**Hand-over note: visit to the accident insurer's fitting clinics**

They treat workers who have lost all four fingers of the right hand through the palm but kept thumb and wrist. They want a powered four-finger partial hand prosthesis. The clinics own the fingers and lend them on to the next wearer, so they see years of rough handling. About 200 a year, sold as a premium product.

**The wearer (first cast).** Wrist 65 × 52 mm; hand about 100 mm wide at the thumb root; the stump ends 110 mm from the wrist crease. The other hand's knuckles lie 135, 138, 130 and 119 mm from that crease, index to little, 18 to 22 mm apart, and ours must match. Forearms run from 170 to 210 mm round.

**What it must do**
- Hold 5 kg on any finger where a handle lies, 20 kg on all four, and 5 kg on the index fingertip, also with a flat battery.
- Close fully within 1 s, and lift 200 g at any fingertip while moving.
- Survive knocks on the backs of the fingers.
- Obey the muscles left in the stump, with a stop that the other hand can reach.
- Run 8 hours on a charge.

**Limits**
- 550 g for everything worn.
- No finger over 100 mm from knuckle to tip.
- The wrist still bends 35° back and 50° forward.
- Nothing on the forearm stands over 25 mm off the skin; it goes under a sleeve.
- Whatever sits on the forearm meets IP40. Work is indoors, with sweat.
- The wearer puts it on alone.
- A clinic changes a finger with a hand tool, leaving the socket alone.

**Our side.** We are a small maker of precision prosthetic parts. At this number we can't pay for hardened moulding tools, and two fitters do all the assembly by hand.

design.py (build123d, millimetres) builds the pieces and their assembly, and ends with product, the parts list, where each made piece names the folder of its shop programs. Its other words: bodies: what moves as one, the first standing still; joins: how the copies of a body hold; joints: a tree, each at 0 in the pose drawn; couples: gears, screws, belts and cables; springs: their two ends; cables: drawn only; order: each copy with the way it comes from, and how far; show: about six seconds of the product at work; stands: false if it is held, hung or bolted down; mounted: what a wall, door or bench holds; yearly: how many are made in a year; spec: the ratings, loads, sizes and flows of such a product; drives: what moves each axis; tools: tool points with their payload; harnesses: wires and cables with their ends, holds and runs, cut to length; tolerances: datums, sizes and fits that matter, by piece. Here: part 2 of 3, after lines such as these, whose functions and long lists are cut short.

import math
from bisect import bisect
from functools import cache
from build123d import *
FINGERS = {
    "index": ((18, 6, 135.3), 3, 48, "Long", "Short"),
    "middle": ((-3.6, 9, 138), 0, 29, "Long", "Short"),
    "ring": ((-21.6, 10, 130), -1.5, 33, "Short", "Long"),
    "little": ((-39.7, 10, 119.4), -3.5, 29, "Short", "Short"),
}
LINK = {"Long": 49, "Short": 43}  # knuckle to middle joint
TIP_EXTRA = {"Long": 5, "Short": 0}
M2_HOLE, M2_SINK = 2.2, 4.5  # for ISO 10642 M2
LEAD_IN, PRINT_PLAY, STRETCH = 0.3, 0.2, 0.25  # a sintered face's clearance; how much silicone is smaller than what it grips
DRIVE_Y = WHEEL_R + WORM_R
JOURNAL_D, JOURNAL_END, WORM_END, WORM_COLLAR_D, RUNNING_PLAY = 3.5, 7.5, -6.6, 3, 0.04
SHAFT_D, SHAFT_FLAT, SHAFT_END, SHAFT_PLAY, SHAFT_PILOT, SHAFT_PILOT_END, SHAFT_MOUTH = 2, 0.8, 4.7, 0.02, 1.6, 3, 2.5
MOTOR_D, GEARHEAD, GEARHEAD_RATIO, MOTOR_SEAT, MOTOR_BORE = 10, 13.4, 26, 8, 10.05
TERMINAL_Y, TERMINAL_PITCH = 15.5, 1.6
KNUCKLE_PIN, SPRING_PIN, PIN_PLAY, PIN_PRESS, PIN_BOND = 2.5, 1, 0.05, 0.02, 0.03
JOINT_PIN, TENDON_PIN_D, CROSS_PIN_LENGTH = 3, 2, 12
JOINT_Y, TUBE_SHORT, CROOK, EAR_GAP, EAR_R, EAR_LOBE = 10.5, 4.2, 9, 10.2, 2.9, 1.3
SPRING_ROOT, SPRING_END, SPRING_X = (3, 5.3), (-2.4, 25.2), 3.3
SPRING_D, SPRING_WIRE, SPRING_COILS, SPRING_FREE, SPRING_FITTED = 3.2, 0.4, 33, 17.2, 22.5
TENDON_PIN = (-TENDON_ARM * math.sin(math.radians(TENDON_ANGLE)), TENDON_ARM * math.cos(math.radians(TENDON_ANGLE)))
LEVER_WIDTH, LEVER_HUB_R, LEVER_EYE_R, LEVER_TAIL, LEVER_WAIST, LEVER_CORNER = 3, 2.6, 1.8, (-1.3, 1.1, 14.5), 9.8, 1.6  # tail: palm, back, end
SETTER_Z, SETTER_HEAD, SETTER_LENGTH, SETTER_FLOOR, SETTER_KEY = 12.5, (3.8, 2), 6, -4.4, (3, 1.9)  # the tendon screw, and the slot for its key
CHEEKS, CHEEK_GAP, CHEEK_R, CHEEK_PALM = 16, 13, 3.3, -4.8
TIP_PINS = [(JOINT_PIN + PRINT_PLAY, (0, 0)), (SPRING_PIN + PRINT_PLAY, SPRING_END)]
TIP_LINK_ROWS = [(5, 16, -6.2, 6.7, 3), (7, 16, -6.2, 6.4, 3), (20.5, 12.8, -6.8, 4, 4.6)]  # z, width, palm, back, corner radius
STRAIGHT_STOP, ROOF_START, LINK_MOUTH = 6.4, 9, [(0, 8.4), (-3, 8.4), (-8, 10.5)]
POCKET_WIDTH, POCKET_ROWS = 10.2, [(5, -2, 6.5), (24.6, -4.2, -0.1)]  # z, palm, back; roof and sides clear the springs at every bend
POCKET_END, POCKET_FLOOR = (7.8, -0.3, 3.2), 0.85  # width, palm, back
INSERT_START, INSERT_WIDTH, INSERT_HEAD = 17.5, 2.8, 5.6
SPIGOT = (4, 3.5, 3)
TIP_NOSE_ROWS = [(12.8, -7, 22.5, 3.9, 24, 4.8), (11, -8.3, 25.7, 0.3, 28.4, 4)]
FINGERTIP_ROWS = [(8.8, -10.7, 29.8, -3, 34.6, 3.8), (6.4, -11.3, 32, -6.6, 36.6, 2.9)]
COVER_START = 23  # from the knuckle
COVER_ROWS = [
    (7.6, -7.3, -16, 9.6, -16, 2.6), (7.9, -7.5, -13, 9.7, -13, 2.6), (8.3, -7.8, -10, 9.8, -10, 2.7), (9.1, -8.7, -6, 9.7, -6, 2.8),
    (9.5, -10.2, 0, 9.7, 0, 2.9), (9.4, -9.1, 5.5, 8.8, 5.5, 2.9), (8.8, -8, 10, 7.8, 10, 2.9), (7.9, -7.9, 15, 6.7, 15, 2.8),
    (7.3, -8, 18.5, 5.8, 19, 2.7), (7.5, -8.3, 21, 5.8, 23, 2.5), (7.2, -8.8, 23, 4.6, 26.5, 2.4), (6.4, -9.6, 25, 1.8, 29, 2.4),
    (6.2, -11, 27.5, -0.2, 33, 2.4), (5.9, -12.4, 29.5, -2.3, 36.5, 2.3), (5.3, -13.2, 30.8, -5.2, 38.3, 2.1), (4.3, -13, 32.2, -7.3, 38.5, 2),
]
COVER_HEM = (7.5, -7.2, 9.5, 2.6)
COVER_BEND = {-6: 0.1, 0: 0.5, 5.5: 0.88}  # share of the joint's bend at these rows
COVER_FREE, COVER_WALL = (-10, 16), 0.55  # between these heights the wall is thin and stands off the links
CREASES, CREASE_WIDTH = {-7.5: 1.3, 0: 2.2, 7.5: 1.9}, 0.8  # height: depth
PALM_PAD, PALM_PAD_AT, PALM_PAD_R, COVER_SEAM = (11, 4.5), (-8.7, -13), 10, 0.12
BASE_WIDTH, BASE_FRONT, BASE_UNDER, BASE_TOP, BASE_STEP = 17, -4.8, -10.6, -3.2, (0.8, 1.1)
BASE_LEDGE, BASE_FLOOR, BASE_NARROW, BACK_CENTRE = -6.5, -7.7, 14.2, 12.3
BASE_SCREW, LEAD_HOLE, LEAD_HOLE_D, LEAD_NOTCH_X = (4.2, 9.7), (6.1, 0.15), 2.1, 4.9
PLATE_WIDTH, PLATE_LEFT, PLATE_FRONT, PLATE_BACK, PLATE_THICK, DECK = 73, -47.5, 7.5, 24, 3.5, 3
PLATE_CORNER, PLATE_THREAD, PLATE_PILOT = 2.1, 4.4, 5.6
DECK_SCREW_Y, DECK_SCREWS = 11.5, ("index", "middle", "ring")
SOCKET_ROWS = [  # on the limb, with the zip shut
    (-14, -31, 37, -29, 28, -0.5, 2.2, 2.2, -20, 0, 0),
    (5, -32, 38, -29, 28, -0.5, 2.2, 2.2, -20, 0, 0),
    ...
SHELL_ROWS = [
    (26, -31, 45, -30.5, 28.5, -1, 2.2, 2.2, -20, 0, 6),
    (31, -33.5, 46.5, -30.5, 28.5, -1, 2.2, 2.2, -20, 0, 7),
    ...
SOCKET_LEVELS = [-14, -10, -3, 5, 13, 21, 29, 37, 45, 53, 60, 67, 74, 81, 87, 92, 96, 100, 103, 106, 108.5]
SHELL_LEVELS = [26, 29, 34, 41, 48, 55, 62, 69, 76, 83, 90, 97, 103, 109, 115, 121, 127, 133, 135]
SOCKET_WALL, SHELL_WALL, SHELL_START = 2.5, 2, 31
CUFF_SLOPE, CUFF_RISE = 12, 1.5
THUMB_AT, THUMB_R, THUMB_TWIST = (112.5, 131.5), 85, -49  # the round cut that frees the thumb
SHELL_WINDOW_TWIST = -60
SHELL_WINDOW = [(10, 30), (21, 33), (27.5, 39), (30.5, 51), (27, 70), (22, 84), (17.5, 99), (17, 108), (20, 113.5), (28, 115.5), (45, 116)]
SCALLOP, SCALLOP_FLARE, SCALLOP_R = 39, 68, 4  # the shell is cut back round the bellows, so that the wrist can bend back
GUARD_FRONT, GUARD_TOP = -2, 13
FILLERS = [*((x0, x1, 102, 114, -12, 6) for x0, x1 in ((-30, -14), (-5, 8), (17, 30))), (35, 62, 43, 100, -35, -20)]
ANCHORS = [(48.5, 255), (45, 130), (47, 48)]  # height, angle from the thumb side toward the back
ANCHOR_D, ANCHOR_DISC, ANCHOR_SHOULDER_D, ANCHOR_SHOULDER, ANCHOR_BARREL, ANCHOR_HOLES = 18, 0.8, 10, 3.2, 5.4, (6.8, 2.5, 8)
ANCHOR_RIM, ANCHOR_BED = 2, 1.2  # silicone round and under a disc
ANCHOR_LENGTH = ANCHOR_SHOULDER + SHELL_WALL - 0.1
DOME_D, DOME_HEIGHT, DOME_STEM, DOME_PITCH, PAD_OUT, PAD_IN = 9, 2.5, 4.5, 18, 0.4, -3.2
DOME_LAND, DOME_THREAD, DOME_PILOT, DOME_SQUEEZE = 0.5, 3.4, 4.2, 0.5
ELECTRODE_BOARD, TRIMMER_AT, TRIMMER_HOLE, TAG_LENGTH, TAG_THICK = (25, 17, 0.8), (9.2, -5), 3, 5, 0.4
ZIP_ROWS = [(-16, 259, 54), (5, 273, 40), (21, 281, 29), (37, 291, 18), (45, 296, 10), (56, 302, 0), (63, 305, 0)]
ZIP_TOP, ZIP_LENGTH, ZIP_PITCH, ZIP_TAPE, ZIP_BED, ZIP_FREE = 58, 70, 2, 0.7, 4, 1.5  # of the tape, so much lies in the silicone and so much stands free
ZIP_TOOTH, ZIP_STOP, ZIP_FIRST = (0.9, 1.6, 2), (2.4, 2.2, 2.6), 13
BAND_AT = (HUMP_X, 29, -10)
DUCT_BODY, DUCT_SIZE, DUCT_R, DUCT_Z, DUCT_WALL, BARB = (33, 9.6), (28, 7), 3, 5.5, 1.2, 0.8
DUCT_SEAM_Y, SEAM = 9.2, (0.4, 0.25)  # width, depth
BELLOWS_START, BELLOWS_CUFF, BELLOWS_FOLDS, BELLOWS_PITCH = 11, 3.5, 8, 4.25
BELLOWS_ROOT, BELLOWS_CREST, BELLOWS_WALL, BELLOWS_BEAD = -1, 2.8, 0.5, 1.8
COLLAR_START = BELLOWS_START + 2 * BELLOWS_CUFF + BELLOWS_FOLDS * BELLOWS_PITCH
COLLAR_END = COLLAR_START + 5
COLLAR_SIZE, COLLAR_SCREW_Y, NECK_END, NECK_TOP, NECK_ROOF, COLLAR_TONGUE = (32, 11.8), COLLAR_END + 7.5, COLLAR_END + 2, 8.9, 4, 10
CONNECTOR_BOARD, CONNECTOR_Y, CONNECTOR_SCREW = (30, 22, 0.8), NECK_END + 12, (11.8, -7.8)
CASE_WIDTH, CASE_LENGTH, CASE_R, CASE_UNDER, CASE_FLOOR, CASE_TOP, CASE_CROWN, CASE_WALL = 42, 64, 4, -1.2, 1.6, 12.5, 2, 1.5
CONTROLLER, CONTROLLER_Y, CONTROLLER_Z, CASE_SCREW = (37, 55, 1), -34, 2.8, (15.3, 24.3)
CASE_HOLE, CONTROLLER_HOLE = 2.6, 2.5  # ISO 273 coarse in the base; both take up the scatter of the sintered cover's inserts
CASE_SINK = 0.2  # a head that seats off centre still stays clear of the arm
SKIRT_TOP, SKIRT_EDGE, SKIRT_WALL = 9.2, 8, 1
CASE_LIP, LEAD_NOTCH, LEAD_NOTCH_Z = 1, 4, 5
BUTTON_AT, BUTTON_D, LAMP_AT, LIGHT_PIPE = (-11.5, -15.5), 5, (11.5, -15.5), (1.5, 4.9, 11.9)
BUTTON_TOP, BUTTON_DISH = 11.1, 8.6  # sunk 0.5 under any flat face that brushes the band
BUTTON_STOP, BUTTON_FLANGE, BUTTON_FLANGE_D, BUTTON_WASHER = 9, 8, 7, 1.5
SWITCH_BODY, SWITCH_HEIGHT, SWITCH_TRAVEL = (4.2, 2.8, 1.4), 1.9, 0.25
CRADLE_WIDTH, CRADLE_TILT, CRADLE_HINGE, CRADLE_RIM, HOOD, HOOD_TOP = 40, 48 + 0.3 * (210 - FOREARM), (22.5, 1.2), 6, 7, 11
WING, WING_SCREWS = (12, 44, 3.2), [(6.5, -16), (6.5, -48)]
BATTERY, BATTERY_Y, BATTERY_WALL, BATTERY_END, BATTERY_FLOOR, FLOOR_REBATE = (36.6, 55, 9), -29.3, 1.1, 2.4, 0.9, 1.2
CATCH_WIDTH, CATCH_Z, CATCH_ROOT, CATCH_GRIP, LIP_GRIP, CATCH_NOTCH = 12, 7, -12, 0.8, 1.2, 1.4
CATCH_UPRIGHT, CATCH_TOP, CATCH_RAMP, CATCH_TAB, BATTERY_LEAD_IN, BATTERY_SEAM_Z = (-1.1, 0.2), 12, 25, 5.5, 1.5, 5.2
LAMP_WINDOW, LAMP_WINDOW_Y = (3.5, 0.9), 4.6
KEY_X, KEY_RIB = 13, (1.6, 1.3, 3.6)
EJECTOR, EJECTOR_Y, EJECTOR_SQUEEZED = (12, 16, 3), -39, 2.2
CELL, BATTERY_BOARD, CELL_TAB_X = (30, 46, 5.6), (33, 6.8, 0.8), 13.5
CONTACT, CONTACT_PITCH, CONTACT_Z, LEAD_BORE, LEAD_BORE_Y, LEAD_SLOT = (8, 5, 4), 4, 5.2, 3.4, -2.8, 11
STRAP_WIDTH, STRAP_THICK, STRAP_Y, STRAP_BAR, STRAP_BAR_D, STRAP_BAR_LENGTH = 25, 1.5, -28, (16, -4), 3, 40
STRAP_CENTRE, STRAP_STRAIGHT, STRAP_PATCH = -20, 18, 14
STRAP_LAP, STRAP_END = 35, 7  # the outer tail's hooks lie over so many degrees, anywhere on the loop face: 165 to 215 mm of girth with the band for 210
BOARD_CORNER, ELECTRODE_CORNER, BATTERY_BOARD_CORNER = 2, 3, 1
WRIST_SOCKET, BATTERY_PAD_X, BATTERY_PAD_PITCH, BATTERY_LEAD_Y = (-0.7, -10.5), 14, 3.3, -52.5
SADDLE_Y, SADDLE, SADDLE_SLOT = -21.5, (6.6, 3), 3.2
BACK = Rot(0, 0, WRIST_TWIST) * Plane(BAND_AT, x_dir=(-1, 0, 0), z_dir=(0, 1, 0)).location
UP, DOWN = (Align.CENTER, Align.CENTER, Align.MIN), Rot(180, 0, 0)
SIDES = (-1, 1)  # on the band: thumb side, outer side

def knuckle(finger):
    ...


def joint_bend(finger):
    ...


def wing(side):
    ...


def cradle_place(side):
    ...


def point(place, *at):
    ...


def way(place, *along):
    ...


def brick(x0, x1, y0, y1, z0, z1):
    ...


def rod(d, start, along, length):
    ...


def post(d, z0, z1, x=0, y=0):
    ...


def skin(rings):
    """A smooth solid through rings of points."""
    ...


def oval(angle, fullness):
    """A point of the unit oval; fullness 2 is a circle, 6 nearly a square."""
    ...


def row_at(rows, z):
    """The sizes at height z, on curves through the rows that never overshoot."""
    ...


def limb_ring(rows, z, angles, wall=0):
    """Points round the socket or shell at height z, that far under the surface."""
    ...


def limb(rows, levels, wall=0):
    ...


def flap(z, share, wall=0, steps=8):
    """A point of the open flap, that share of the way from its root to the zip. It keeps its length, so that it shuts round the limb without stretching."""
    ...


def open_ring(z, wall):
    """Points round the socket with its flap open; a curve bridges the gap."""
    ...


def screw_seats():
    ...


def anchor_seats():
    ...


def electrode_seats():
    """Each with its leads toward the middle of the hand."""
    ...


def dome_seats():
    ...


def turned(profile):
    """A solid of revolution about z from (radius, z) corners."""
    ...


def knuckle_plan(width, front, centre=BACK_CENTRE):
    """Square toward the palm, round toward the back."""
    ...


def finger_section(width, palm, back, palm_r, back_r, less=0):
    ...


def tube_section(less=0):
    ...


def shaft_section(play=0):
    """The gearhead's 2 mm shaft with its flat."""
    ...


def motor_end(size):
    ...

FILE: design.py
def gearmotor(size):
    r, seam, end = MOTOR_D / 2, MOTOR_SEAT + GEARHEAD, motor_end(size)
    with BuildPart() as motor:
        add(turned([(0, MOTOR_SEAT), (r - 0.4, MOTOR_SEAT), (r, MOTOR_SEAT + 0.4), (r, seam - 0.3), (r - 0.3, seam), (r, seam + 0.3), (r, end - 0.6), (r - 0.6, end), (0, end)]))
        add(post(SHAFT_D + RUNNING_PLAY, MOTOR_SEAT, MOTOR_SEAT + 4), mode=Mode.SUBTRACT)
        add([post(0.8, end, end + 1, side * TERMINAL_PITCH / 2, TERMINAL_Y - DRIVE_Y + 0.4) for side in (-1, 1)])
    return motor.part


def gearmotor_shaft():
    with BuildPart() as shaft:
        extrude(Pos(0, 0, SHAFT_END) * shaft_section(), MOTOR_SEAT - SHAFT_END, dir=(0, 0, 1))
        add(Solid.make_cone(SHAFT_D / 2 - LEAD_IN, SHAFT_D / 2 - LEAD_IN + 4, 4, Plane.XY.offset(SHAFT_END)), mode=Mode.INTERSECT)
        add(post(SHAFT_D, MOTOR_SEAT - 0.2, MOTOR_SEAT + 3.9))
    return shaft.part


# ---------------------------------------------------------------- tip link
def tip_plane(palm, back, size):
    """The plane through a palm and a back point, and half the way between them; a long tip is drawn out toward its end."""
    palm, back = Vector(0, *palm), Vector(0, *back)
    middle, rise = (palm + back) / 2, (back - palm) / 2
    middle += Vector(0, 0, TIP_EXTRA[size] * min(max((middle.Z - TIP_LINK_ROWS[-1][0]) / 10, 0), 1))
    return Plane(middle, (1, 0, 0), Vector(1, 0, 0).cross(rise)), rise.length


def slanted_sections(rows, size, less=0):
    sections = []
    for width, *ends, corner in rows:
        plane, half = tip_plane(ends[:2], ends[2:], size)
        sections.append(plane * finger_section(width, -half, half, corner, corner, less))
    return sections


def tip_link_sections(less=0):
    return [Pos(0, 0, z) * finger_section(width, palm, back, r, r, less) for z, width, palm, back, r in TIP_LINK_ROWS] + slanted_sections(TIP_NOSE_ROWS, "Short", less)


def tip_nose():
    """The face that a fingertip is bonded to."""
    _, *ends, _ = TIP_NOSE_ROWS[-1]
    return tip_plane(ends[:2], ends[2:], "Short")[0]


def spring_pocket():
    sections = [Pos(0, 0, z) * finger_section(POCKET_WIDTH, palm, back, SPRING_D / 2, SPRING_D / 2) for z, palm, back in POCKET_ROWS]
    floor = tip_nose().offset(-POCKET_FLOOR) * finger_section(*POCKET_END, 1.5, 1.5)
    return Solid.make_loft([face.outer_wire() for face in [*sections, floor]], ruled=True)


def make_tip_link():
    start, end = TIP_LINK_ROWS[0][0], TIP_LINK_ROWS[-1][0]
    with BuildPart() as link:
        with BuildSketch(Plane.YZ):
            Circle(CHEEK_R)
            Polygon((CHEEK_R, 0), (CHEEK_R - 0.3, start), (CHEEK_R - 0.3, start + 1.8), (CHEEK_PALM, start + 1.8), (CHEEK_PALM, start - 1), (-CHEEK_R, 0), align=None)
        extrude(amount=CHEEKS / 2, both=True)
        with BuildSketch() as bevels:  # no corner of a cheek cuts the cover
            Rectangle(CHEEKS, -2 * CHEEK_PALM)
            chamfer(bevels.vertices(), 0.7)
        extrude(amount=end, both=True, mode=Mode.INTERSECT)
        loft(tip_link_sections(), ruled=True)
        with BuildSketch(Plane.YZ):  # the ears' lobes meet its upper edge when the finger is straight
            Polygon((-8, -5), (8, -5), (8, STRAIGHT_STOP), (1, STRAIGHT_STOP), *LINK_MOUTH, align=None)
        extrude(amount=CHEEK_GAP / 2, both=True, mode=Mode.SUBTRACT)
        add(spring_pocket(), mode=Mode.SUBTRACT)
        add(brick(-POCKET_WIDTH / 2, POCKET_WIDTH / 2, 2, 8, 0, ROOF_START), mode=Mode.SUBTRACT)
        head, tail, stop = SETTER_HEAD[0] / 2 + PRINT_PLAY, LEVER_WIDTH / 2 + PRINT_PLAY, LEVER_TAIL[2] + 1.2
        roof = SETTER_FLOOR + SETTER_HEAD[1] + SETTER_LENGTH + 2 * PRINT_PLAY
        add([brick(-head, head, SETTER_FLOOR, 0, 0, stop), brick(-tail, tail, 0, roof, 0, stop)], mode=Mode.SUBTRACT)  # grooves for the lever and its screw
        with BuildSketch(Plane.XZ):
            with Locations((0, SETTER_Z + 0.3)):
                SlotOverall(*SETTER_KEY, rotation=90)
        extrude(amount=8, mode=Mode.SUBTRACT)
        with Locations(tip_nose()):
            Box(*SPIGOT, align=UP)
        chamfer(link.faces().sort_by(Axis.Z)[-1].edges(), 0.4)
        for d, at in TIP_PINS:
            add(rod(d, (-CHEEKS, *at), (1, 0, 0), 2 * CHEEKS), mode=Mode.SUBTRACT)
    return link.part


def lever_outline():
    palm, back, end = LEVER_TAIL
    with BuildSketch() as outline:
        Circle(LEVER_HUB_R)
        with Locations(TENDON_PIN):
            Circle(LEVER_EYE_R)
        Polygon((back, 0), (back, end), (palm, end), (palm, LEVER_WAIST), (TENDON_PIN[0] - 1.2, TENDON_PIN[1] + 1.2), (palm, 0), align=None)
        for amount in (LEVER_CORNER, -LEVER_CORNER):  # rounds the hollow corners
            offset(amount=amount)
    return outline.face()


def make_tendon_lever():
    """It turns on the joint pin and takes the tendon's pull there, metal on metal; only its tail bears on the nylon, through the head of the tendon screw.
    With the cover off, a key sets the tip 1.8 degrees a turn, for a tendon from 0.3 short to 1 long; weak threadlocker keeps the setting."""
    with BuildPart() as lever:
        extrude(Plane.YZ * lever_outline(), LEVER_WIDTH / 2, both=True)
        for d, at in ((JOINT_PIN + RUNNING_PLAY, (0, 0)), (TENDON_PIN_D + PIN_BOND, TENDON_PIN)):
            add(rod(d, (-LEVER_WIDTH, *at), (1, 0, 0), 2 * LEVER_WIDTH), mode=Mode.SUBTRACT)
        add(rod(2, (0, SETTER_FLOOR, SETTER_Z), (0, 1, 0), 2 * SETTER_LENGTH), mode=Mode.SUBTRACT)
    return lever.part


def make_tip_insert():
    """Its stem parts the two springs; its head parts their hooks, and is held by their pin, which runs through it."""
    heel, palm, back = POCKET_ROWS[-1]
    sole, top = palm + 2 * PRINT_PLAY, back - 0.9
    with BuildPart() as insert:
        with BuildSketch(Plane.YZ):
            Polygon((sole + 1, INSERT_START), (top + 1, INSERT_START), (top, heel), (sole, heel), align=None)
        extrude(amount=INSERT_WIDTH / 2, both=True)
        add(brick(-INSERT_HEAD / 2, INSERT_HEAD / 2, sole, top, heel, heel + 3))
        split(bisect_by=tip_nose().offset(-POCKET_FLOOR), keep=Keep.BOTTOM)
        add(rod(SPRING_PIN + PRINT_PLAY, (-CHEEKS, *SPRING_END), (1, 0, 0), 2 * CHEEKS), mode=Mode.SUBTRACT)
    return insert.part


def make_return_spring():
    with BuildPart() as spring:
        Cylinder(SPRING_D / 2, SPRING_FITTED, align=UP)
        Cylinder(SPRING_D / 2 - SPRING_WIRE, SPRING_FITTED, align=UP, mode=Mode.SUBTRACT)
    return spring.part


def fingertip(size):
    with BuildPart() as tip:
        loft([tip_link_sections()[-1], *slanted_sections(FINGERTIP_ROWS, size)], ruled=True)
        with Locations(tip_nose()):
            Box(*(side + 2 * PRINT_PLAY for side in SPIGOT), align=UP, mode=Mode.SUBTRACT)
    return tip.part


def make_short_fingertip():
    return fingertip("Short")


def make_long_fingertip():
    return fingertip("Long")


def cover_rows(finger):
    """From the hem on; each row begins with how far along the skin it lies, and ends with its share of the bend."""
    half, palm, back, fullness = COVER_HEM
    hem = COVER_START - LINK[FINGERS[finger][3]]
    return [((row[2] + row[4]) / 2 - row[0], *row, COVER_BEND.get(row[2], row[2] > 0)) for row in [(half, palm, hem, back, hem, fullness), *COVER_ROWS]]


def cover_station(finger, z):
    """How far along the skin that height lies."""
    return row_at([(row[3], row[0]) for row in cover_rows(finger)], z)[0]


def cover_section(finger, station):
    """Its plane, bent with the middle joint; its half width, half height and fullness."""
    half, *ends, fullness, share = row_at(cover_rows(finger), station)
    plane, rise = tip_plane(ends[:2], ends[2:], FINGERS[finger][4])
    return Plane(Rot(share * joint_bend(finger), 0, 0) * plane.location), half, rise, fullness


def cover_rings(finger, start, end, steps, angles, wall=0):
    rings = []
    for k in range(steps + 1):
        plane, half, rise, fullness = cover_section(finger, start + (end - start) * k / steps)
        rings.append([plane.from_local_coords(((half - wall) * c, (rise - wall) * s)) for c, s in (oval(angle, fullness) for angle in angles)])
    return rings


def creases(finger, wall=0):
    """The pleats across the crook, which open as the tip straightens."""
    with BuildPart() as pleats:
        with BuildSketch(Plane.YZ):
            for z, depth in CREASES.items():
                plane, _, rise, _ = cover_section(finger, cover_station(finger, z))
                ends = [tuple(plane.from_local_coords((0, reach - rise)))[1:] for reach in (0, depth - CREASE_WIDTH / 2)]
                SlotCenterPoint((Vector(ends[0]) + Vector(ends[1])) / 2, ends[1], CREASE_WIDTH + 2 * wall)
        extrude(amount=CHEEKS, both=True)
    return pleats.part


def palm_pad():
    y, z = PALM_PAD_AT
    with BuildPart() as pad:
        with BuildSketch(Plane.XZ.offset(4)):
            with Locations((0, z)):
                SlotOverall(*PALM_PAD)
        extrude(amount=-y)
        add(post(2 * PALM_PAD_R, 2 * z, 0, 0, y + PALM_PAD_R), mode=Mode.INTERSECT)
        fillet(pad.faces().sort_by(Axis.Y)[0].edges(), 1)
    return pad.part


def cover_skin(finger):
    """The outside of a cover: its back and its palm half, with a fine seam between them along each side."""
    rows = cover_rows(finger)
    span = finger, rows[0][0], rows[-1][0], 100
    halves = [Face.make_surface_from_array_of_points(cover_rings(*span, [start + 1 + 8.9 * k for k in range(21)]), tol=0.04, min_deg=3) for start in (0, 180)]
    seams = [Edge.make_spline_approx([ring[0] for ring in cover_rings(*span, [side], -COVER_SEAM)], tol=0.02, min_deg=3, max_deg=3) for side in (0, 180)]
    borders = [(half.edges().sort_by(Axis.X)[end], seam) for half in halves for end, seam in zip((-1, 0), seams)]
    flanks = [Face.make_surface_from_curves(edge if edge.is_forward else edge.reversed(), seam) for edge, seam in borders]
    side = Shell(halves + flanks)
    rims = Wire.combine(side.edges().sort_by(SortBy.LENGTH)[:-len(side.faces())])
    with BuildPart() as outside:
        add(Solid(Shell([*side.faces(), *map(Face, rims)])).fix())
        add(palm_pad())
        add(creases(finger), mode=Mode.SUBTRACT)
    return outside.part


def cover_room(finger, past=1):
    """The inside of a cover: tight on the housing and the tip, free round the joint."""
    *_, size, tip_size = FINGERS[finger]
    hem = COVER_START - LINK[size] - past
    with BuildPart() as room:
        add(skin(cover_rings(finger, *(cover_station(finger, z) for z in COVER_FREE), 18, range(0, 360, 10), COVER_WALL)))
        add(creases(finger, COVER_WALL), mode=Mode.SUBTRACT)
        extrude(Pos(0, -JOINT_Y, hem) * tube_section(STRETCH), COVER_FREE[0] + 0.5 - hem, dir=(0, 0, 1))
        with BuildPart(mode=Mode.PRIVATE) as tip:
            loft(tip_link_sections(STRETCH) + slanted_sections(FINGERTIP_ROWS, tip_size, STRETCH), ruled=True)
            split(bisect_by=Plane.XY.offset(COVER_FREE[1] - 0.5))
        add(Rot(joint_bend(finger), 0, 0) * tip.part)
    return room.part


def finger_cover(finger):
    # Moulded at the bend as drawn, in 30 Shore A, so thin and pleated at the joint that about 10 N mm straightens it
    with BuildPart() as cover:
        add(cover_skin(finger))
        add(cover_room(finger), mode=Mode.SUBTRACT)
    return cover.part


def make_index_cover():
    return finger_cover("index")


def make_middle_cover():
    return finger_cover("middle")


def make_ring_cover():
    return finger_cover("ring")


def make_little_cover():
    return finger_cover("little")


# ---------------------------------------------------------------- plate, shell and socket
def stair(depth, left, right):
    """(x, z) corners of the stepped line that lies so far under the four bases."""
    def tread(finger, x):
        x0, _, z0 = point(knuckle(finger), 0, 0, BASE_UNDER - depth)
        return x, z0 - (x - x0) * math.tan(math.radians(FINGERS[finger][1]))

    corners = [tread("little", left)]
    for before, after, higher, side, ramp in (("little", "ring", "ring", -1, 0), ("ring", "middle", "middle", -1, 0), ("middle", "index", "middle", 1, 2)):
        x = point(knuckle(higher), side * (BASE_WIDTH / 2 - 0.8 - depth), 0, BASE_UNDER)[0]
        corners += [tread(before, x), tread(after, x + ramp)]
    return corners + [tread("index", right)]


def above_stair(depth, left, right, front=-40, back=60):
    corners = [*stair(depth, left, right), (right, 160), (left, 160)]
    return Solid.extrude(Face(Wire.make_polygon([(x, front, z) for x, z in corners])), (0, back - front, 0))


def plate_outline():
    ends = PLATE_LEFT, PLATE_LEFT + PLATE_WIDTH
    top, under = stair(0, *ends), stair(PLATE_THICK, *ends)
    with BuildSketch() as outline:
        Polygon(*under, *top[::-1], align=None)
        fillet([outline.vertices().sort_by_distance(corner)[0] for corner in (top[1], top[3], top[6], under[2], under[4], under[5])], PLATE_CORNER)
    return outline.face()


def deck_screw(finger):
    return knuckle(finger) * Pos(0, DECK_SCREW_Y - FINGERS[finger][0][1], BASE_UNDER - PLATE_THICK - DECK) * Rot(180, 0, 0)


def base_screws(finger):
    """The mouths of a base's two threads in the plate."""
    return [knuckle(finger) * Pos(side * BASE_SCREW[0], BASE_SCREW[1], BASE_UNDER) for side in (-1, 1)]


def make_mounting_plate():
    with BuildPart() as plate:
        extrude(Plane.XZ.offset(-PLATE_FRONT) * plate_outline(), PLATE_BACK - PLATE_FRONT, dir=(0, 1, 0))
        for finger in FINGERS:
            add([place * hole for place in base_screws(finger) for hole in (post(2, -PLATE_THREAD, 1), post(1.6, -PLATE_PILOT, 1))], mode=Mode.SUBTRACT)
            add(knuckle(finger) * post(LEAD_HOLE_D, -20, 0, *LEAD_HOLE), mode=Mode.SUBTRACT)
        add([deck_screw(finger) * post(3, -DECK - PLATE_THICK - 0.5, 0) for finger in DECK_SCREWS], mode=Mode.SUBTRACT)
    return plate.part


def make_shell():
    with BuildPart() as room:
        add(limb(SHELL_ROWS, SHELL_LEVELS[:-2], SHELL_WALL))
        add(above_stair(PLATE_THICK + DECK, -70, 70), mode=Mode.SUBTRACT)
        add([BACK * brick(*filler) - socket_skin() for filler in FILLERS], mode=Mode.SUBTRACT)
    with BuildPart() as guard:
        with BuildSketch(Plane.YZ.offset(-3)) as flank:
            Polygon((GUARD_FRONT, -12), (26, -12), (18, -2), (15, GUARD_TOP), (GUARD_FRONT, GUARD_TOP), align=None)
            fillet(flank.vertices().group_by(Axis.Y)[-1], 4)
        extrude(amount=-15)
        extrude(knuckle_plan(BASE_WIDTH + 0.4, -10, BACK_CENTRE + 0.8), 20, both=True, mode=Mode.SUBTRACT)
    with BuildPart() as shell:
        add(limb(SHELL_ROWS, SHELL_LEVELS))
        add(above_stair(0, -70, 70) - knuckle("little") * guard.part, mode=Mode.SUBTRACT)
        add(above_stair(PLATE_THICK, PLATE_LEFT - PRINT_PLAY, PLATE_LEFT + PLATE_WIDTH + PRINT_PLAY, PLATE_FRONT - PRINT_PLAY, PLATE_BACK + PRINT_PLAY), mode=Mode.SUBTRACT)
        extrude(Plane.XZ.offset(PRINT_PLAY - PLATE_FRONT) * plate_outline(), PLATE_BACK - PLATE_FRONT + 2 * PRINT_PLAY, dir=(0, 1, 0), mode=Mode.SUBTRACT)
        with BuildSketch(Plane.XZ.rotated((0, 0, SHELL_WINDOW_TWIST))):
            with BuildLine():
                Spline(*SHELL_WINDOW)
                Polyline(SHELL_WINDOW[-1], (90, SHELL_WINDOW[-1][1]), (90, 20), (SHELL_WINDOW[0][0], 20), SHELL_WINDOW[0])
            make_face()
        extrude(amount=80, both=True, mode=Mode.SUBTRACT)
        add(brick(-80, 80, -80, 80, 0, SHELL_START), mode=Mode.SUBTRACT)
        with BuildSketch(Plane(BACK)) as scallop:
            Polygon((-SCALLOP_FLARE / 2, 0), (SCALLOP_FLARE / 2, 0), (SCALLOP / 2, COLLAR_END), (-SCALLOP / 2, COLLAR_END), align=None)
            fillet(scallop.vertices().group_by(Axis.Y)[-1], SCALLOP_R)
        extrude(amount=BAND_AT[1], both=True, mode=Mode.SUBTRACT)
        add(room.part, mode=Mode.SUBTRACT)
        add([place * post(TRIMMER_HOLE, 0, 20, *TRIMMER_AT) for place in electrode_seats()], mode=Mode.SUBTRACT)
        for place, through in zip(screw_seats(), [ANCHOR_BARREL] * len(ANCHORS) + [4]):
            add(place * post(ANCHOR_SHOULDER_D, -SHELL_WALL, -1))
            add([place * post(8.2, 0, 2), place * post(ANCHOR_SHOULDER_D + 0.6, -SHELL_WALL - 2, -SHELL_WALL), place * post(through + 2 * PRINT_PLAY, -4, 1)], mode=Mode.SUBTRACT)
        for finger in FINGERS:
            add(knuckle(finger) * post(LEAD_HOLE_D + 0.6, BASE_UNDER - 10, 0, *LEAD_HOLE), mode=Mode.SUBTRACT)
        add([deck_screw(finger) * hole for finger in DECK_SCREWS for hole in (post(3.4, -DECK - 1, 1), post(6.4, 0, 12))], mode=Mode.SUBTRACT)
    return shell.part


@cache
def zip_edge(z, side):
    """A frame on one edge of the open zip: x along it, z out of the socket, y toward the palm."""
    def spot(height, turn=0):
        return flap(height, 1 - turn / 100) if side else limb_ring(SOCKET_ROWS, height, [row_at(ZIP_ROWS, height)[0] + turn])[0]

    along = spot(z + 1) - spot(z - 1)
    return Plane(spot(z), x_dir=along, z_dir=(spot(z, 1) - spot(z, -1)).cross(along)).location


def on_zip(side, distance):
    """The frame that far along an edge from the zip's closed end."""
    line = Edge.make_spline([zip_edge(z, side).position for z in range(ZIP_TOP, ZIP_ROWS[0][0], -7)])
    return zip_edge(line.position_at(distance, PositionMode.LENGTH).Z, side)


def zip_tape(side):
    inward = 1 - 2 * side
    top, under = (ZIP_TAPE - SOCKET_WALL) / 2, (-ZIP_TAPE - SOCKET_WALL) / 2
    corners = [(0, -ZIP_FREE * inward, top), (0, ZIP_BED * inward, top - 0.2), (0, ZIP_BED * inward, under - 0.2), (0, -ZIP_FREE * inward, under)]
    return Solid.make_loft([on_zip(side, 2 + (ZIP_LENGTH - 2) * k / 10) * Wire.make_polygon(corners) for k in range(11)], ruled=True)


def zip_half(side):
    """Both halves are as long, and have as many teeth, half a pitch apart; a stop at the cuff keeps the slider on."""
    cord, end = Pos(0, ZIP_FREE * (2 * side - 1), -SOCKET_WALL / 2), ZIP_LENGTH - ZIP_PITCH
    with BuildPart() as half:
        add(zip_tape(side))
        with Locations([on_zip(side, distance + side * ZIP_PITCH / 2) * cord for distance in range(ZIP_FIRST, end - ZIP_PITCH, ZIP_PITCH)]):
            Box(*ZIP_TOOTH)
        with Locations(on_zip(side, end) * cord):
            Box(*ZIP_STOP)
    return half.part


def slider_seat():
    z = ZIP_TOP - 5.5
    a, b = (zip_edge(z, side) for side in (0, 1))
    along = Vector(way(a, 1, 0, 0)) + Vector(way(b, 1, 0, 0))
    return Plane((a.position + b.position) / 2, x_dir=along, z_dir=along.cross(a.position - b.position)).offset(0.4).location

def zip_slider():
    with BuildPart() as slider:
        with BuildSketch(Plane.XY.offset(0.4)) as plate:
            Polygon((-4.5, -3.6), (4, -2.4), (4, 2.4), (-4.5, 3.6), align=None)
            fillet(plate.vertices(), 1.5)
        extrude(amount=1)
        add(brick(-3.5, 0, -0.5, 0.5, -2.6, 0.4))
        with BuildSketch(Plane.XZ):
            with Locations((0, 2)):
                RectangleRounded(6.5, 2.6, 1)
        extrude(amount=0.9, both=True)
        with BuildSketch(Plane(Pos(0, 0, 1.3) * Rot(0, 10, 0))):  # the pull lies on the open flap
            with Locations((-7.5, 0)):
                RectangleRounded(15, 4.6, 1.8)
            with Locations((-11.5, 0)):
                SlotOverall(4, 2.2, mode=Mode.SUBTRACT)
        extrude(amount=1)
    return slider.part


def make_socket_anchor():
    radius, d, count = ANCHOR_HOLES
    with BuildPart() as anchor:
        Cylinder(ANCHOR_D / 2, ANCHOR_DISC, align=UP)
        Cylinder(ANCHOR_SHOULDER_D / 2, ANCHOR_SHOULDER, align=UP)
        Cylinder(ANCHOR_BARREL / 2, ANCHOR_LENGTH, align=UP)
        chamfer(anchor.edges().sort_by(Axis.Z)[-1], LEAD_IN)
        Hole(2)
        with PolarLocations(radius, count):
            Hole(d / 2)
    return anchor.part


@cache
def socket_skin(wall=0):
    top = SOCKET_ROWS[-1][0]
    crown = [top - 2, top - 0.8, top] if wall == 0 else [top - wall]
    return skin([open_ring(z, wall) for z in [SOCKET_LEVELS[0] - wall, *SOCKET_LEVELS[1:], *crown]])


def laid_in():
    """What the silicone is pressed round, primed so that it bonds; a grub screw keeps it out of each anchor's thread."""
    return [*(place * make_socket_anchor().fuse(post(4, 0, ANCHOR_LENGTH)) for place in anchor_seats()), zip_tape(0), zip_tape(1)]


def socket_wall():
    pad_r = ANCHOR_D / 2 + ANCHOR_RIM
    with BuildPart() as socket:
        add(socket_skin())
        for place in anchor_seats():  # each pad fills the room up to the shell, and its anchor clamps it there
            add(place * Solid.make_cone(pad_r + 2, pad_r, 10 + ANCHOR_SHOULDER, Plane.XY.offset(-10)) & limb(SHELL_ROWS, SHELL_LEVELS[:-2], SHELL_WALL))
        for place in electrode_seats():
            with BuildSketch(Plane(place).offset(PAD_OUT)):
                RectangleRounded(ELECTRODE_BOARD[0] + 1, ELECTRODE_BOARD[1] + 1, 4)
            extrude(amount=-4)
        add(dome_seats()[-1] * post(DOME_D, -2, PAD_OUT))
        add(socket_skin(SOCKET_WALL), mode=Mode.SUBTRACT)
        for place in dome_seats():
            add(place * post(DOME_D + 1, PAD_IN - DOME_SQUEEZE, -1.5))
            add([place * post(DOME_STEM - STRETCH, -5, 2), place * post(DOME_D + 0.4, -6, PAD_IN - DOME_SQUEEZE)], mode=Mode.SUBTRACT)
        add(anchor_seats()[0] * Solid.make_cone(pad_r - 1, pad_r + 3, ANCHOR_BED + ANCHOR_DISC, Plane.XY.offset(-ANCHOR_BED)) & socket_skin(SOCKET_WALL / 2))
        with BuildSketch(Plane.XZ.rotated((0, 0, THUMB_TWIST))):
            with Locations(THUMB_AT):
                Circle(THUMB_R)
        extrude(amount=60, both=True, mode=Mode.SUBTRACT)
        add(Pos(0, 0, CUFF_RISE) * Rot(0, 0, THUMB_TWIST) * Rot(0, CUFF_SLOPE, 0) * brick(-80, 80, -80, 80, -40, 0), mode=Mode.SUBTRACT)
        slit = []
        for z in range(ZIP_TOP, ZIP_ROWS[0][0], -7):
            edges = [zip_edge(z, side) for side in (0, 1)]
            outs = [Vector(*way(edge, 0, 0, 1)[:2]) for edge in edges]
            slit.append(Wire.make_polygon([edges[side].position + outs[side] * depth for side, depth in ((0, 14), (1, 14), (1, -7), (0, -7))]))
        add(Solid.make_loft(slit, ruled=True), mode=Mode.SUBTRACT)
    return socket.part


def make_socket():
    # Moulded with its flap open
    with BuildPart() as socket:
        add(socket_wall())
        add(laid_in(), mode=Mode.SUBTRACT)
    return socket.part


def solder_tag():
    with BuildPart() as tag:
        with BuildSketch():
            Circle(2.2)
            Rectangle(TAG_LENGTH, 2, align=(Align.MAX, Align.CENTER))
            Circle(M2_HOLE / 2, mode=Mode.SUBTRACT)
        extrude(amount=TAG_THICK)
    return tag.part


def make_electrode_dome():
    with BuildPart() as dome:
        with BuildSketch(Plane.XZ):
            with BuildLine():
                rim, crown = (DOME_D / 2, PAD_IN - DOME_LAND), (0, PAD_IN - DOME_HEIGHT)
                Polyline(rim, (DOME_D / 2, PAD_IN), (DOME_STEM / 2, PAD_IN), (DOME_STEM / 2, PAD_OUT), (0, PAD_OUT), crown)
                TangentArc(crown, rim, tangent=(1, 0))
            make_face()
        revolve(axis=Axis.Z)
        add([post(2, PAD_OUT - DOME_THREAD, PAD_OUT), post(1.6, PAD_OUT - DOME_PILOT, PAD_OUT)], mode=Mode.SUBTRACT)
    return dome.part


# ---------------------------------------------------------------- boards
def board(size, corner, holes=(), hole_d=M2_HOLE):
    with BuildPart() as bare:
        with BuildSketch():
            RectangleRounded(size[0], size[1], corner)
            if holes:
                with Locations(*holes):
                    Circle(hole_d / 2, mode=Mode.SUBTRACT)
        extrude(amount=size[2])
    return bare.part


ELECTRODE_HOLES = [(side * DOME_PITCH / 2, 0) for side in (-1, 1)]
CONNECTOR_HOLES = [(side * CONNECTOR_SCREW[0], CONNECTOR_SCREW[1]) for side in (-1, 1)]
CONTROLLER_HOLES = [(side * CASE_SCREW[0], end * CASE_SCREW[1]) for side in (-1, 1) for end in (-1, 1)]
CASE_SCREWS = [(x, CONTROLLER_Y + y) for x, y in CONTROLLER_HOLES]


def make_electrode_board():
    return board(ELECTRODE_BOARD, ELECTRODE_CORNER, ELECTRODE_HOLES)


def make_connector_board():
    return board(CONNECTOR_BOARD, BOARD_CORNER, CONNECTOR_HOLES)


def make_controller_board():
    return board(CONTROLLER, BOARD_CORNER, CONTROLLER_HOLES, CONTROLLER_HOLE)


def make_battery_board():
    return board(BATTERY_BOARD, BATTERY_BOARD_CORNER)


# ---------------------------------------------------------------- across the wrist
def duct_section(y, more=0):
    with BuildSketch(Plane.XZ.offset(-y)) as section:
        with Locations((0, DUCT_Z)):
            RectangleRounded(DUCT_SIZE[0] + 2 * more, DUCT_SIZE[1] + 2 * more, DUCT_R + more)
    return section.sketch.face()


def barbed_spigot(root, toward):
    """The bead in a cuff of the bellows is stretched over it, and hooks behind the barb."""
    rows = ((0, 0), (BELLOWS_BEAD, 0), (BELLOWS_BEAD + 0.1, BARB), (BELLOWS_BEAD + 0.6, BARB), (BELLOWS_CUFF, -LEAD_IN))
    return Solid.make_loft([duct_section(root + toward * y, more).outer_wire() for y, more in rows], ruled=True)


def make_bellows_collar():
    with BuildPart() as collar:
        with BuildSketch(Plane.XZ.offset(-COLLAR_END)):
            with Locations((0, DUCT_Z - 0.6)):
                RectangleRounded(COLLAR_SIZE[0], COLLAR_SIZE[1] + 1.2, 3.5)
        extrude(amount=COLLAR_END - COLLAR_START)
        add(barbed_spigot(COLLAR_START, -1))
        with BuildSketch(Plane.XZ.offset(-NECK_END)):
            with Locations((0, NECK_TOP)):
                RectangleRounded(24, NECK_TOP + 1, 2, align=(Align.CENTER, Align.MAX))
        extrude(amount=NECK_END - COLLAR_END)
        with BuildSketch():
            with Locations((0, CONNECTOR_Y - 2)):
                RectangleRounded(CONNECTOR_BOARD[0], CONNECTOR_BOARD[1] + 4, 2)
        extrude(amount=-CASE_FLOOR)
        for x, y in CONNECTOR_HOLES:
            add(post(6, -3.2, 0, x, CONNECTOR_Y + y))
            add(post(3, -4, 0, x, CONNECTOR_Y + y), mode=Mode.SUBTRACT)
        extrude(Pos(0, 0, NECK_TOP) * knuckle_plan(COLLAR_TONGUE, COLLAR_END, COLLAR_SCREW_Y), NECK_ROOF, dir=(0, 0, -1))
        with BuildSketch(Plane.YZ):  # the cable's way dips under the screw, which also keys the potting that fills it
            low, high = DUCT_Z - DUCT_SIZE[1] / 2 + DUCT_WALL, DUCT_Z + DUCT_SIZE[1] / 2 - DUCT_WALL
            Polygon((COLLAR_START - 5, low), (COLLAR_START - 1.5, low), (COLLAR_END, 0.2), (NECK_END + 1, 0.2), (NECK_END + 1, NECK_TOP - NECK_ROOF),
                    (COLLAR_END + 0.5, NECK_TOP - NECK_ROOF), (COLLAR_END - 3.5, high), (COLLAR_START - 5, high), align=None)
        extrude(amount=8.5, both=True, mode=Mode.SUBTRACT)
        add(post(5, 2, NECK_TOP, 0, COLLAR_SCREW_Y), mode=Mode.SUBTRACT)
    return collar.part


def folds(cuff, fold):
    """Rows of (y, size over the duct's): a cuff from its end on, and half a fold up to its root."""
    rows = [(BELLOWS_START + y, more) for y, more in cuff] + [(COLLAR_START - y, more) for y, more in cuff]
    for k in range(BELLOWS_FOLDS):
        rows += [(BELLOWS_START + BELLOWS_CUFF + (k + 0.5) * BELLOWS_PITCH + side * y, more) for y, more in fold for side in (-1, 1)]
    return Solid.make_loft([duct_section(y, more).outer_wire() for y, more in sorted(rows)], ruled=True)


def bellows_skin():
    return folds([(0, BELLOWS_CREST - 0.8), (1, BELLOWS_CREST)],
                 [(BELLOWS_PITCH / 2 - 0.3, BELLOWS_CREST), (BELLOWS_PITCH / 2 - 0.65, BELLOWS_CREST - 0.45), (0.4, BELLOWS_ROOT + 0.35), (0.15, BELLOWS_ROOT)])


def bellows_room(past=1):
    return folds([(-past, -STRETCH), (BELLOWS_BEAD - 0.1, -STRETCH), (BELLOWS_BEAD, BARB)],
                 [(BELLOWS_PITCH / 2 - 0.65 + BELLOWS_WALL, BELLOWS_CREST - BELLOWS_WALL), (0.35 + BELLOWS_WALL, BELLOWS_ROOT + 0.1), (0.4, BELLOWS_ROOT - BELLOWS_WALL)])


def make_bellows():
    with BuildPart() as bellows:
        add(bellows_skin())
        add(bellows_room(), mode=Mode.SUBTRACT)
    return bellows.part


def make_cable_duct():
    with BuildPart() as duct:
        with BuildSketch(Plane.XZ.offset(-BELLOWS_START)):
            with Locations((0, DUCT_Z)):
                RectangleRounded(*DUCT_BODY, DUCT_R)
        extrude(amount=BELLOWS_START - PRINT_PLAY)
        with BuildSketch(Plane.XZ.offset(-DUCT_SEAM_Y)):
            with Locations((0, DUCT_Z)):
                Rectangle(*DUCT_BODY)
                RectangleRounded(*(size - 2 * SEAM[1] for size in DUCT_BODY), DUCT_R - SEAM[1], mode=Mode.SUBTRACT)
        extrude(amount=SEAM[0], mode=Mode.SUBTRACT)
        add(barbed_spigot(BELLOWS_START, 1))
        extrude(duct_section(1), CASE_WALL + 2, dir=(0, -1, 0))  # the case's wall shuts round this neck, in front of the flange
        add(brick(-DUCT_SIZE[0] / 2 - 2, DUCT_SIZE[0] / 2 + 2, -2 * CASE_WALL, -CASE_WALL, CASE_FLOOR, DUCT_Z + DUCT_SIZE[1] / 2))
        extrude(duct_section(-5, -DUCT_WALL), BELLOWS_START + 10, dir=(0, 1, 0), mode=Mode.SUBTRACT)
    return duct.part


# ---------------------------------------------------------------- forearm band
def make_band_base():
    with BuildPart() as base:
        with BuildSketch(Plane.XY.offset(CASE_UNDER)):
            with Locations((0, -CASE_LENGTH / 2)):
                RectangleRounded(CASE_WIDTH, CASE_LENGTH, CASE_R)
        extrude(amount=CASE_FLOOR - CASE_UNDER)
        fillet(base.edges().group_by(Axis.Z)[0], 1)
        add([post(5, 0, CONTROLLER_Z, *at) for at in CASE_SCREWS])
        inset = CASE_WALL + PRINT_PLAY
        with BuildSketch(Plane.XY.offset(CASE_FLOOR)):  # a lip inside the cover's wall turns sweat back
            with Locations((0, -(CASE_LENGTH + CASE_WALL) / 2)):
                RectangleRounded(CASE_WIDTH - 2 * inset, CASE_LENGTH - CASE_WALL - 2 * inset, CASE_R - inset)
            offset(amount=-CASE_LIP, mode=Mode.SUBTRACT)
        extrude(amount=CASE_LIP)
        with Locations([(side * (CASE_WIDTH / 2 - CASE_LIP - PRINT_PLAY), BATTERY_LEAD_Y, CASE_FLOOR) for side in SIDES]):  # tongues shut the cover's notches under the leads
            Box(2 * CASE_LIP, LEAD_NOTCH - 2 * PRINT_PLAY, LEAD_NOTCH_Z - CASE_LIP - CASE_FLOOR, align=UP)
        for side in (-1, 1):
            with BuildSketch(Plane.XZ.offset(CASE_LENGTH / 2)):
                corners = [point(wing(side), side * x, 0, z)[::2] for x, z in ((0, 0), (WING[0], 0), (WING[0], -WING[2]), (2, -WING[2]))]
                Polygon(*[*corners, (side * (CASE_WIDTH / 2 - 2.5), CASE_UNDER), (side * (CASE_WIDTH / 2 - 2.5), CRADLE_HINGE[1])][::-side], align=None)
            extrude(amount=WING[1] / 2, both=True)
            add([wing(side) * post(3, -WING[2], 0, side * x, y) for x, y in WING_SCREWS], mode=Mode.SUBTRACT)
        with Locations([Pos(*at, CASE_UNDER) * DOWN for at in CASE_SCREWS]):
            CounterSinkHole(CASE_HOLE / 2, M2_SINK / 2 + CASE_SINK, 5, 90)
    return base.part


def case_body(less=0):
    with BuildPart() as body:
        with BuildSketch(Plane.XY.offset(CASE_FLOOR - less)):
            with Locations((0, -CASE_LENGTH / 2)):
                RectangleRounded(CASE_WIDTH - 2 * less, CASE_LENGTH - 2 * less, CASE_R - less)
        extrude(amount=CASE_TOP + 2)
        crown_r = (CASE_WIDTH**2 / 4 + CASE_CROWN**2) / (2 * CASE_CROWN)
        add(Solid.make_cylinder(crown_r - less, CASE_LENGTH + 2, Plane((0, 1, CASE_TOP - crown_r), (1, 0, 0), (0, -1, 0))), mode=Mode.INTERSECT)
        if not less:
            fillet(body.faces().sort_by(Axis.Z)[-1].edges(), 1.4)
    return body.part


def skirt(side):
    """Closes the valley between case and cradle, and hides the battery leads in its elbow end."""
    def section(x, less, past):
        corners = [(side * x, SKIRT_TOP - less), *(point(wing(side), side * past, 0, z)[::2] for z in (SKIRT_EDGE - less, 0.6 - less)), (side * x, CASE_FLOOR + 0.2 - less)]
        return Face(Wire.make_polygon([(x, 0, z) for x, z in corners]))

    inside, start = CASE_WIDTH / 2 - CASE_WALL + 0.2, SKIRT_WALL - CASE_LENGTH
    with BuildPart() as wedge:
        extrude(Pos(0, start, 0) * section(inside, 0, -PRINT_PLAY), CASE_LENGTH - 2 * SKIRT_WALL, dir=(0, 1, 0))
        extrude(Pos(0, start + SKIRT_WALL, 0) * section(inside - 1, SKIRT_WALL, 1), BATTERY_LEAD_Y + 2 - start, dir=(0, 1, 0), mode=Mode.SUBTRACT)
    return wedge.part


def make_band_cover():
    board_top = CONTROLLER_Z + CONTROLLER[2]
    with BuildPart() as cover:
        add(case_body())
        add([skirt(side) for side in SIDES])
        add(case_body(CASE_WALL), mode=Mode.SUBTRACT)
        for at in CASE_SCREWS:
            add(post(5.6, board_top, CASE_TOP - 2.1, *at))
            add([post(3, board_top, board_top + 3.5, *at), post(2.2, board_top, board_top + 5.5, *at)], mode=Mode.SUBTRACT)
        add(post(BUTTON_FLANGE_D + 0.6, BUTTON_STOP, CASE_TOP - 1.5, *BUTTON_AT))
        with BuildSketch(Plane.XZ.offset(-SADDLE_Y)):  # a saddle clamps the wrist cable's braid on the board
            with Locations((WRIST_SOCKET[0], board_top + PRINT_PLAY)):
                Rectangle(SADDLE[0], CASE_TOP - CASE_WALL - board_top, align=(Align.CENTER, Align.MIN))
                SlotOverall(2 * (SADDLE_SLOT - PRINT_PLAY), SADDLE_SLOT, rotation=90, mode=Mode.SUBTRACT)
        extrude(amount=SADDLE[1] / 2, both=True)
        extrude(duct_section(1, PRINT_PLAY), CASE_WALL + 1.5, dir=(0, -1, 0), mode=Mode.SUBTRACT)
        add(brick(-DUCT_SIZE[0] / 2 - PRINT_PLAY, DUCT_SIZE[0] / 2 + PRINT_PLAY, -CASE_WALL - 0.5, 1, 0, DUCT_Z), mode=Mode.SUBTRACT)
        add([post(BUTTON_D + 2 * PRINT_PLAY, board_top, CASE_TOP, *BUTTON_AT), post(LIGHT_PIPE[0] + PRINT_PLAY, board_top, CASE_TOP, *LAMP_AT)], mode=Mode.SUBTRACT)
        with Locations((*BUTTON_AT, BUTTON_TOP - 0.4)):
            Cone(BUTTON_D / 2 + PRINT_PLAY, BUTTON_DISH / 2, CASE_TOP - BUTTON_TOP + 0.4, align=UP, mode=Mode.SUBTRACT)
        with BuildSketch(Plane.YZ):  # notches for the battery leads
            with Locations((BATTERY_LEAD_Y, 0)):
                SlotCenterToCenter(2 * LEAD_NOTCH_Z, LEAD_NOTCH, rotation=90)
        extrude(amount=CASE_WIDTH / 2 + 0.1, both=True, mode=Mode.SUBTRACT)
    return cover.part


def make_power_button():
    foot, r, rim = CONTROLLER_Z + CONTROLLER[2] + SWITCH_HEIGHT, BUTTON_D / 2, BUTTON_FLANGE_D / 2
    return turned([(0, foot), (1, foot), (1.5, BUTTON_FLANGE - 1), (rim, BUTTON_FLANGE - 1), (rim, BUTTON_FLANGE), (r, BUTTON_FLANGE),
                   (r, BUTTON_TOP - 0.3), (r - 0.3, BUTTON_TOP), (0, BUTTON_TOP)])


def button_washer():
    """Squeezed by a third, it seals the button and takes up the tolerances with a tenth of the switch's force."""
    with BuildPart() as washer:
        with BuildSketch(Plane.XY.offset(BUTTON_FLANGE)):
            Circle(BUTTON_FLANGE_D / 2)
            Circle(BUTTON_D / 2, mode=Mode.SUBTRACT)
        extrude(amount=BUTTON_WASHER)
    return washer.part


def power_switch():
    with BuildPart() as switch:
        Box(*SWITCH_BODY, align=UP)
        add(post(1.54, 0.8 - SWITCH_TRAVEL, SWITCH_HEIGHT), mode=Mode.SUBTRACT)
    return switch.part


def switch_plunger():
    return turned([(0, 0.8), (0.75, 0.8), (0.75, SWITCH_HEIGHT), (0, SWITCH_HEIGHT)])


def cradle(side):
    half, bay_end, ledge = CRADLE_WIDTH / 2, HOOD - CASE_LENGTH, CASE_FLOOR + CATCH_Z + PRINT_PLAY
    nose, lip = BATTERY_Y + BATTERY[1] / 2 - CATCH_GRIP, BATTERY_Y - BATTERY[1] / 2 + LIP_GRIP
    near, far = CATCH_UPRIGHT
    ramp_end = nose + (CATCH_TOP - ledge - 0.3) * math.tan(math.radians(CATCH_RAMP))
    with BuildPart() as tray:
        with BuildSketch():
            with Locations((0, -CASE_LENGTH / 2)):
                RectangleRounded(CRADLE_WIDTH, CASE_LENGTH, CASE_R)
        extrude(amount=HOOD_TOP)
        fillet(tray.edges().group_by(Axis.Z)[-1], 2)
        add(brick(-half, half, bay_end, 1, CRADLE_RIM, HOOD_TOP), mode=Mode.SUBTRACT)
        with BuildSketch(Plane.XY.offset(CASE_FLOOR)):
            with Locations((0, BATTERY_Y)):
                RectangleRounded(BATTERY[0] + 2 * PRINT_PLAY, BATTERY[1] + 2 * PRINT_PLAY, 3)
        extrude(amount=HOOD_TOP, mode=Mode.SUBTRACT)
        add(brick(-CATCH_WIDTH / 2 - 1, CATCH_WIDTH / 2 + 1, -3, 1, CASE_FLOOR, HOOD_TOP), mode=Mode.SUBTRACT)
        add([brick(edge * CATCH_WIDTH / 2, edge * (CATCH_WIDTH / 2 + 1), CATCH_ROOT, 1, 0, CASE_FLOOR) for edge in SIDES], mode=Mode.SUBTRACT)
        with BuildSketch(Plane.YZ):  # spring catch on a tongue of the floor at the wrist end, fixed lip on the hood
            Polygon((near, 0), (far, 0), (far, ledge - 0.4), (CATCH_TAB - 1.2, ledge - 0.4), (CATCH_TAB - 1.2, CASE_FLOOR + 1), (CATCH_TAB, CASE_FLOOR + 1),
                    (CATCH_TAB, HOOD_TOP - 0.4), (CATCH_TAB - 1.2, HOOD_TOP - 0.4), (CATCH_TAB - 1.8, HOOD_TOP - 1), (far + 1, HOOD_TOP - 1), (far - 0.4, CATCH_TOP),
                    (ramp_end, CATCH_TOP), (nose, ledge + 0.3), (nose, ledge), (near, ledge), (near, CASE_FLOOR + 0.6), (near - 0.6, CASE_FLOOR), align=None)
            Polygon((bay_end - 1, ledge), (lip, ledge), (lip, ledge + 0.6), (bay_end, HOOD_TOP - 0.4), (bay_end - 1, HOOD_TOP - 0.4), align=None)
        extrude(amount=CATCH_WIDTH / 2, both=True)
        with Locations((0, bay_end, CONTACT_Z)):
            Box(CONTACT[0] + 2 * PRINT_PLAY, CONTACT[1], CONTACT[2] + 2 * PRINT_PLAY, align=(Align.CENTER, Align.MAX, Align.CENTER), mode=Mode.SUBTRACT)
        add(rod(LEAD_BORE, (0, bay_end + LEAD_BORE_Y, CONTACT_Z), (-side, 0, 0), half), mode=Mode.SUBTRACT)
        add(brick(0, -side * LEAD_SLOT, bay_end + LEAD_BORE_Y, bay_end, CONTACT_Z - 1, CONTACT_Z + 1), mode=Mode.SUBTRACT)  # the contact's leads slide in here
        with Locations((KEY_X, bay_end, CASE_FLOOR)):  # a battery that is turned round lands on this rib
            Box(*KEY_RIB, align=(Align.CENTER, Align.MIN, Align.MIN))
        with BuildSketch():
            with Locations((0, EJECTOR_Y)):
                RectangleRounded(EJECTOR[0] + 4.5, EJECTOR[1] + 4.5, 2)
        extrude(amount=CASE_FLOOR - EJECTOR_SQUEEZED - 0.9, taper=20)
        with Locations((0, EJECTOR_Y, CASE_FLOOR - EJECTOR_SQUEEZED)):
            Box(*(size + 2 * PRINT_PLAY for size in EJECTOR), align=UP, mode=Mode.SUBTRACT)
        bar_x, bar_z = side * STRAP_BAR[0], STRAP_BAR[1]
        for end in (-1, 1):
            with BuildSketch(Plane.XZ.offset(-STRAP_Y - end * (STRAP_WIDTH / 2 + 5.5))):
                add(Pos(bar_x, bar_z) * Rot(0, 0, 180) * knuckle_plan(STRAP_BAR_D + 4, bar_z - 0.5, 0))
            extrude(amount=5, both=True)
        add(rod(STRAP_BAR_D + PRINT_PLAY, (bar_x, STRAP_Y + STRAP_BAR_LENGTH / 2, bar_z), (0, -1, 0), STRAP_BAR_LENGTH + 4), mode=Mode.SUBTRACT)
        with Locations([(side * (x - half), y, CASE_FLOOR) for x, y in WING_SCREWS]):
            CounterSinkHole(M2_HOLE / 2, M2_SINK / 2, 2, 90)
    return tray.part


def make_thumb_side_cradle():
    return cradle(-1)


def make_outer_cradle():
    return cradle(1)


def ejector_pad():
    """Squeezed by a quarter with 12 N, a third of the way from the lip, it lifts the battery's far end 2 mm when the catch is pressed."""
    with BuildPart() as pad:
        Box(*EJECTOR, align=UP)
    return pad.part


def battery_room(longer=0, less=0):
    with BuildSketch() as room:
        RectangleRounded(BATTERY[0] - 2 * (BATTERY_WALL + less), BATTERY[1] - 2 * (BATTERY_END - longer + less), 0.6)
    return room.face()


def contact_window():
    return brick(-CONTACT[0] / 2, CONTACT[0] / 2, -BATTERY[1] / 2 - 1, BATTERY_END + 0.1 - BATTERY[1] / 2, 0, 5.5)


def lamp_window():
    """Clear resin, cast flush into the slot over the low-charge lamp."""
    with BuildPart() as window:
        with BuildSketch(Plane.XY.offset(BATTERY[2])):
            with Locations((0, LAMP_WINDOW_Y - BATTERY[1] / 2)):
                SlotOverall(*LAMP_WINDOW)
        extrude(amount=-BATTERY_WALL)
    return window.part


def make_battery_case():
    width, length, height = BATTERY
    with BuildPart() as case:
        with BuildSketch():
            RectangleRounded(width, length, 3)
        extrude(amount=height)
        fillet(case.edges().group_by(Axis.Z)[-1], 1.6)
        extrude(battery_room(), height - BATTERY_WALL, mode=Mode.SUBTRACT)
        extrude(battery_room(FLOOR_REBATE), BATTERY_FLOOR, mode=Mode.SUBTRACT)
        with Locations([(0, end * length / 2, CATCH_Z) for end in (-1, 1)]):
            Box(CATCH_WIDTH + 1, 2 * CATCH_NOTCH, height, align=UP, mode=Mode.SUBTRACT)
        add(contact_window(), mode=Mode.SUBTRACT)
        with BuildSketch(Plane.YZ):  # lead-in for the catch
            Polygon((length / 2 - BATTERY_LEAD_IN * math.tan(math.radians(CATCH_RAMP)), 0), (length / 2, 0), (length / 2, BATTERY_LEAD_IN), align=None)
        extrude(amount=CATCH_WIDTH / 2 + 1, both=True, mode=Mode.SUBTRACT)
        with Locations((KEY_X, -length / 2 - PRINT_PLAY, 0)):
            Box(*(size + 2 * PRINT_PLAY for size in KEY_RIB), align=(Align.CENTER, Align.MIN, Align.MIN), mode=Mode.SUBTRACT)
        with Locations([(side * width / 2, 0, BATTERY_SEAM_Z) for side in SIDES]):
            Box(2 * SEAM[1], length, SEAM[0], mode=Mode.SUBTRACT)
        add(lamp_window(), mode=Mode.SUBTRACT)
    return case.part


def make_battery_floor():
    with BuildPart() as floor:
        extrude(battery_room(FLOOR_REBATE, PRINT_PLAY), BATTERY_FLOOR)
        add(contact_window(), mode=Mode.SUBTRACT)
    return floor.part


def cell():
    tab_end = BATTERY_END + BATTERY_BOARD[2] - BATTERY[1] / 2
    with BuildPart() as pouch:
        with Locations((0, tab_end + 2.8 + CELL[1] / 2, BATTERY_FLOOR)):
            Box(*CELL, align=UP)
        fillet(pouch.edges().filter_by(Axis.Y), 1.2)
        add([brick(side * CELL_TAB_X - 1, side * CELL_TAB_X + 1, tab_end, tab_end + 4, 4.1, 4.4) for side in (-1, 1)])
        add([brick(side * CELL_TAB_X - 1, side * CELL_TAB_X + 1, tab_end, tab_end + 0.3, 3, 5.5) for side in (-1, 1)])
    return pouch.part


def battery_contact():
    with BuildPart() as contact:
        Box(*CONTACT, align=(Align.CENTER, Align.MAX, Align.CENTER))
        add([rod(1.5, (side * CONTACT_PITCH / 2, 0, 0), (0, 1, 0), BATTERY_END + 0.2) for side in (-1, 1)])
    return contact.part


def strap_path():
    """The arm side of the strap's right half, in (x, z): its radius, and the angle at which it leaves that arc for the bar."""
    bar = Vector(point(cradle_place(1), STRAP_BAR[0], 0, STRAP_BAR[1])[::2]) - Vector(0, STRAP_CENTRE)
    reach = math.sqrt(bar.length**2 - STRAP_STRAIGHT**2)
    return reach - STRAP_BAR_D / 2 - STRAP_THICK, math.degrees(math.atan2(bar.Y, bar.X) - math.atan2(STRAP_STRAIGHT, reach))


def strap_lap(lift, thick):
    """A layer of the outer tail, where it follows the arm so far off the strap's inside."""
    radius, angle = strap_path()
    with BuildPart() as lap:
        with BuildSketch(Plane(Pos(0, STRAP_Y, STRAP_CENTRE) * Rot(0, -angle, 0))):
            with Locations((radius + lift + thick / 2, 0)):
                Rectangle(thick, STRAP_WIDTH)
        revolve(axis=Axis((0, 0, STRAP_CENTRE), (0, 1, 0)), revolution_arc=STRAP_LAP)
    return lap.part
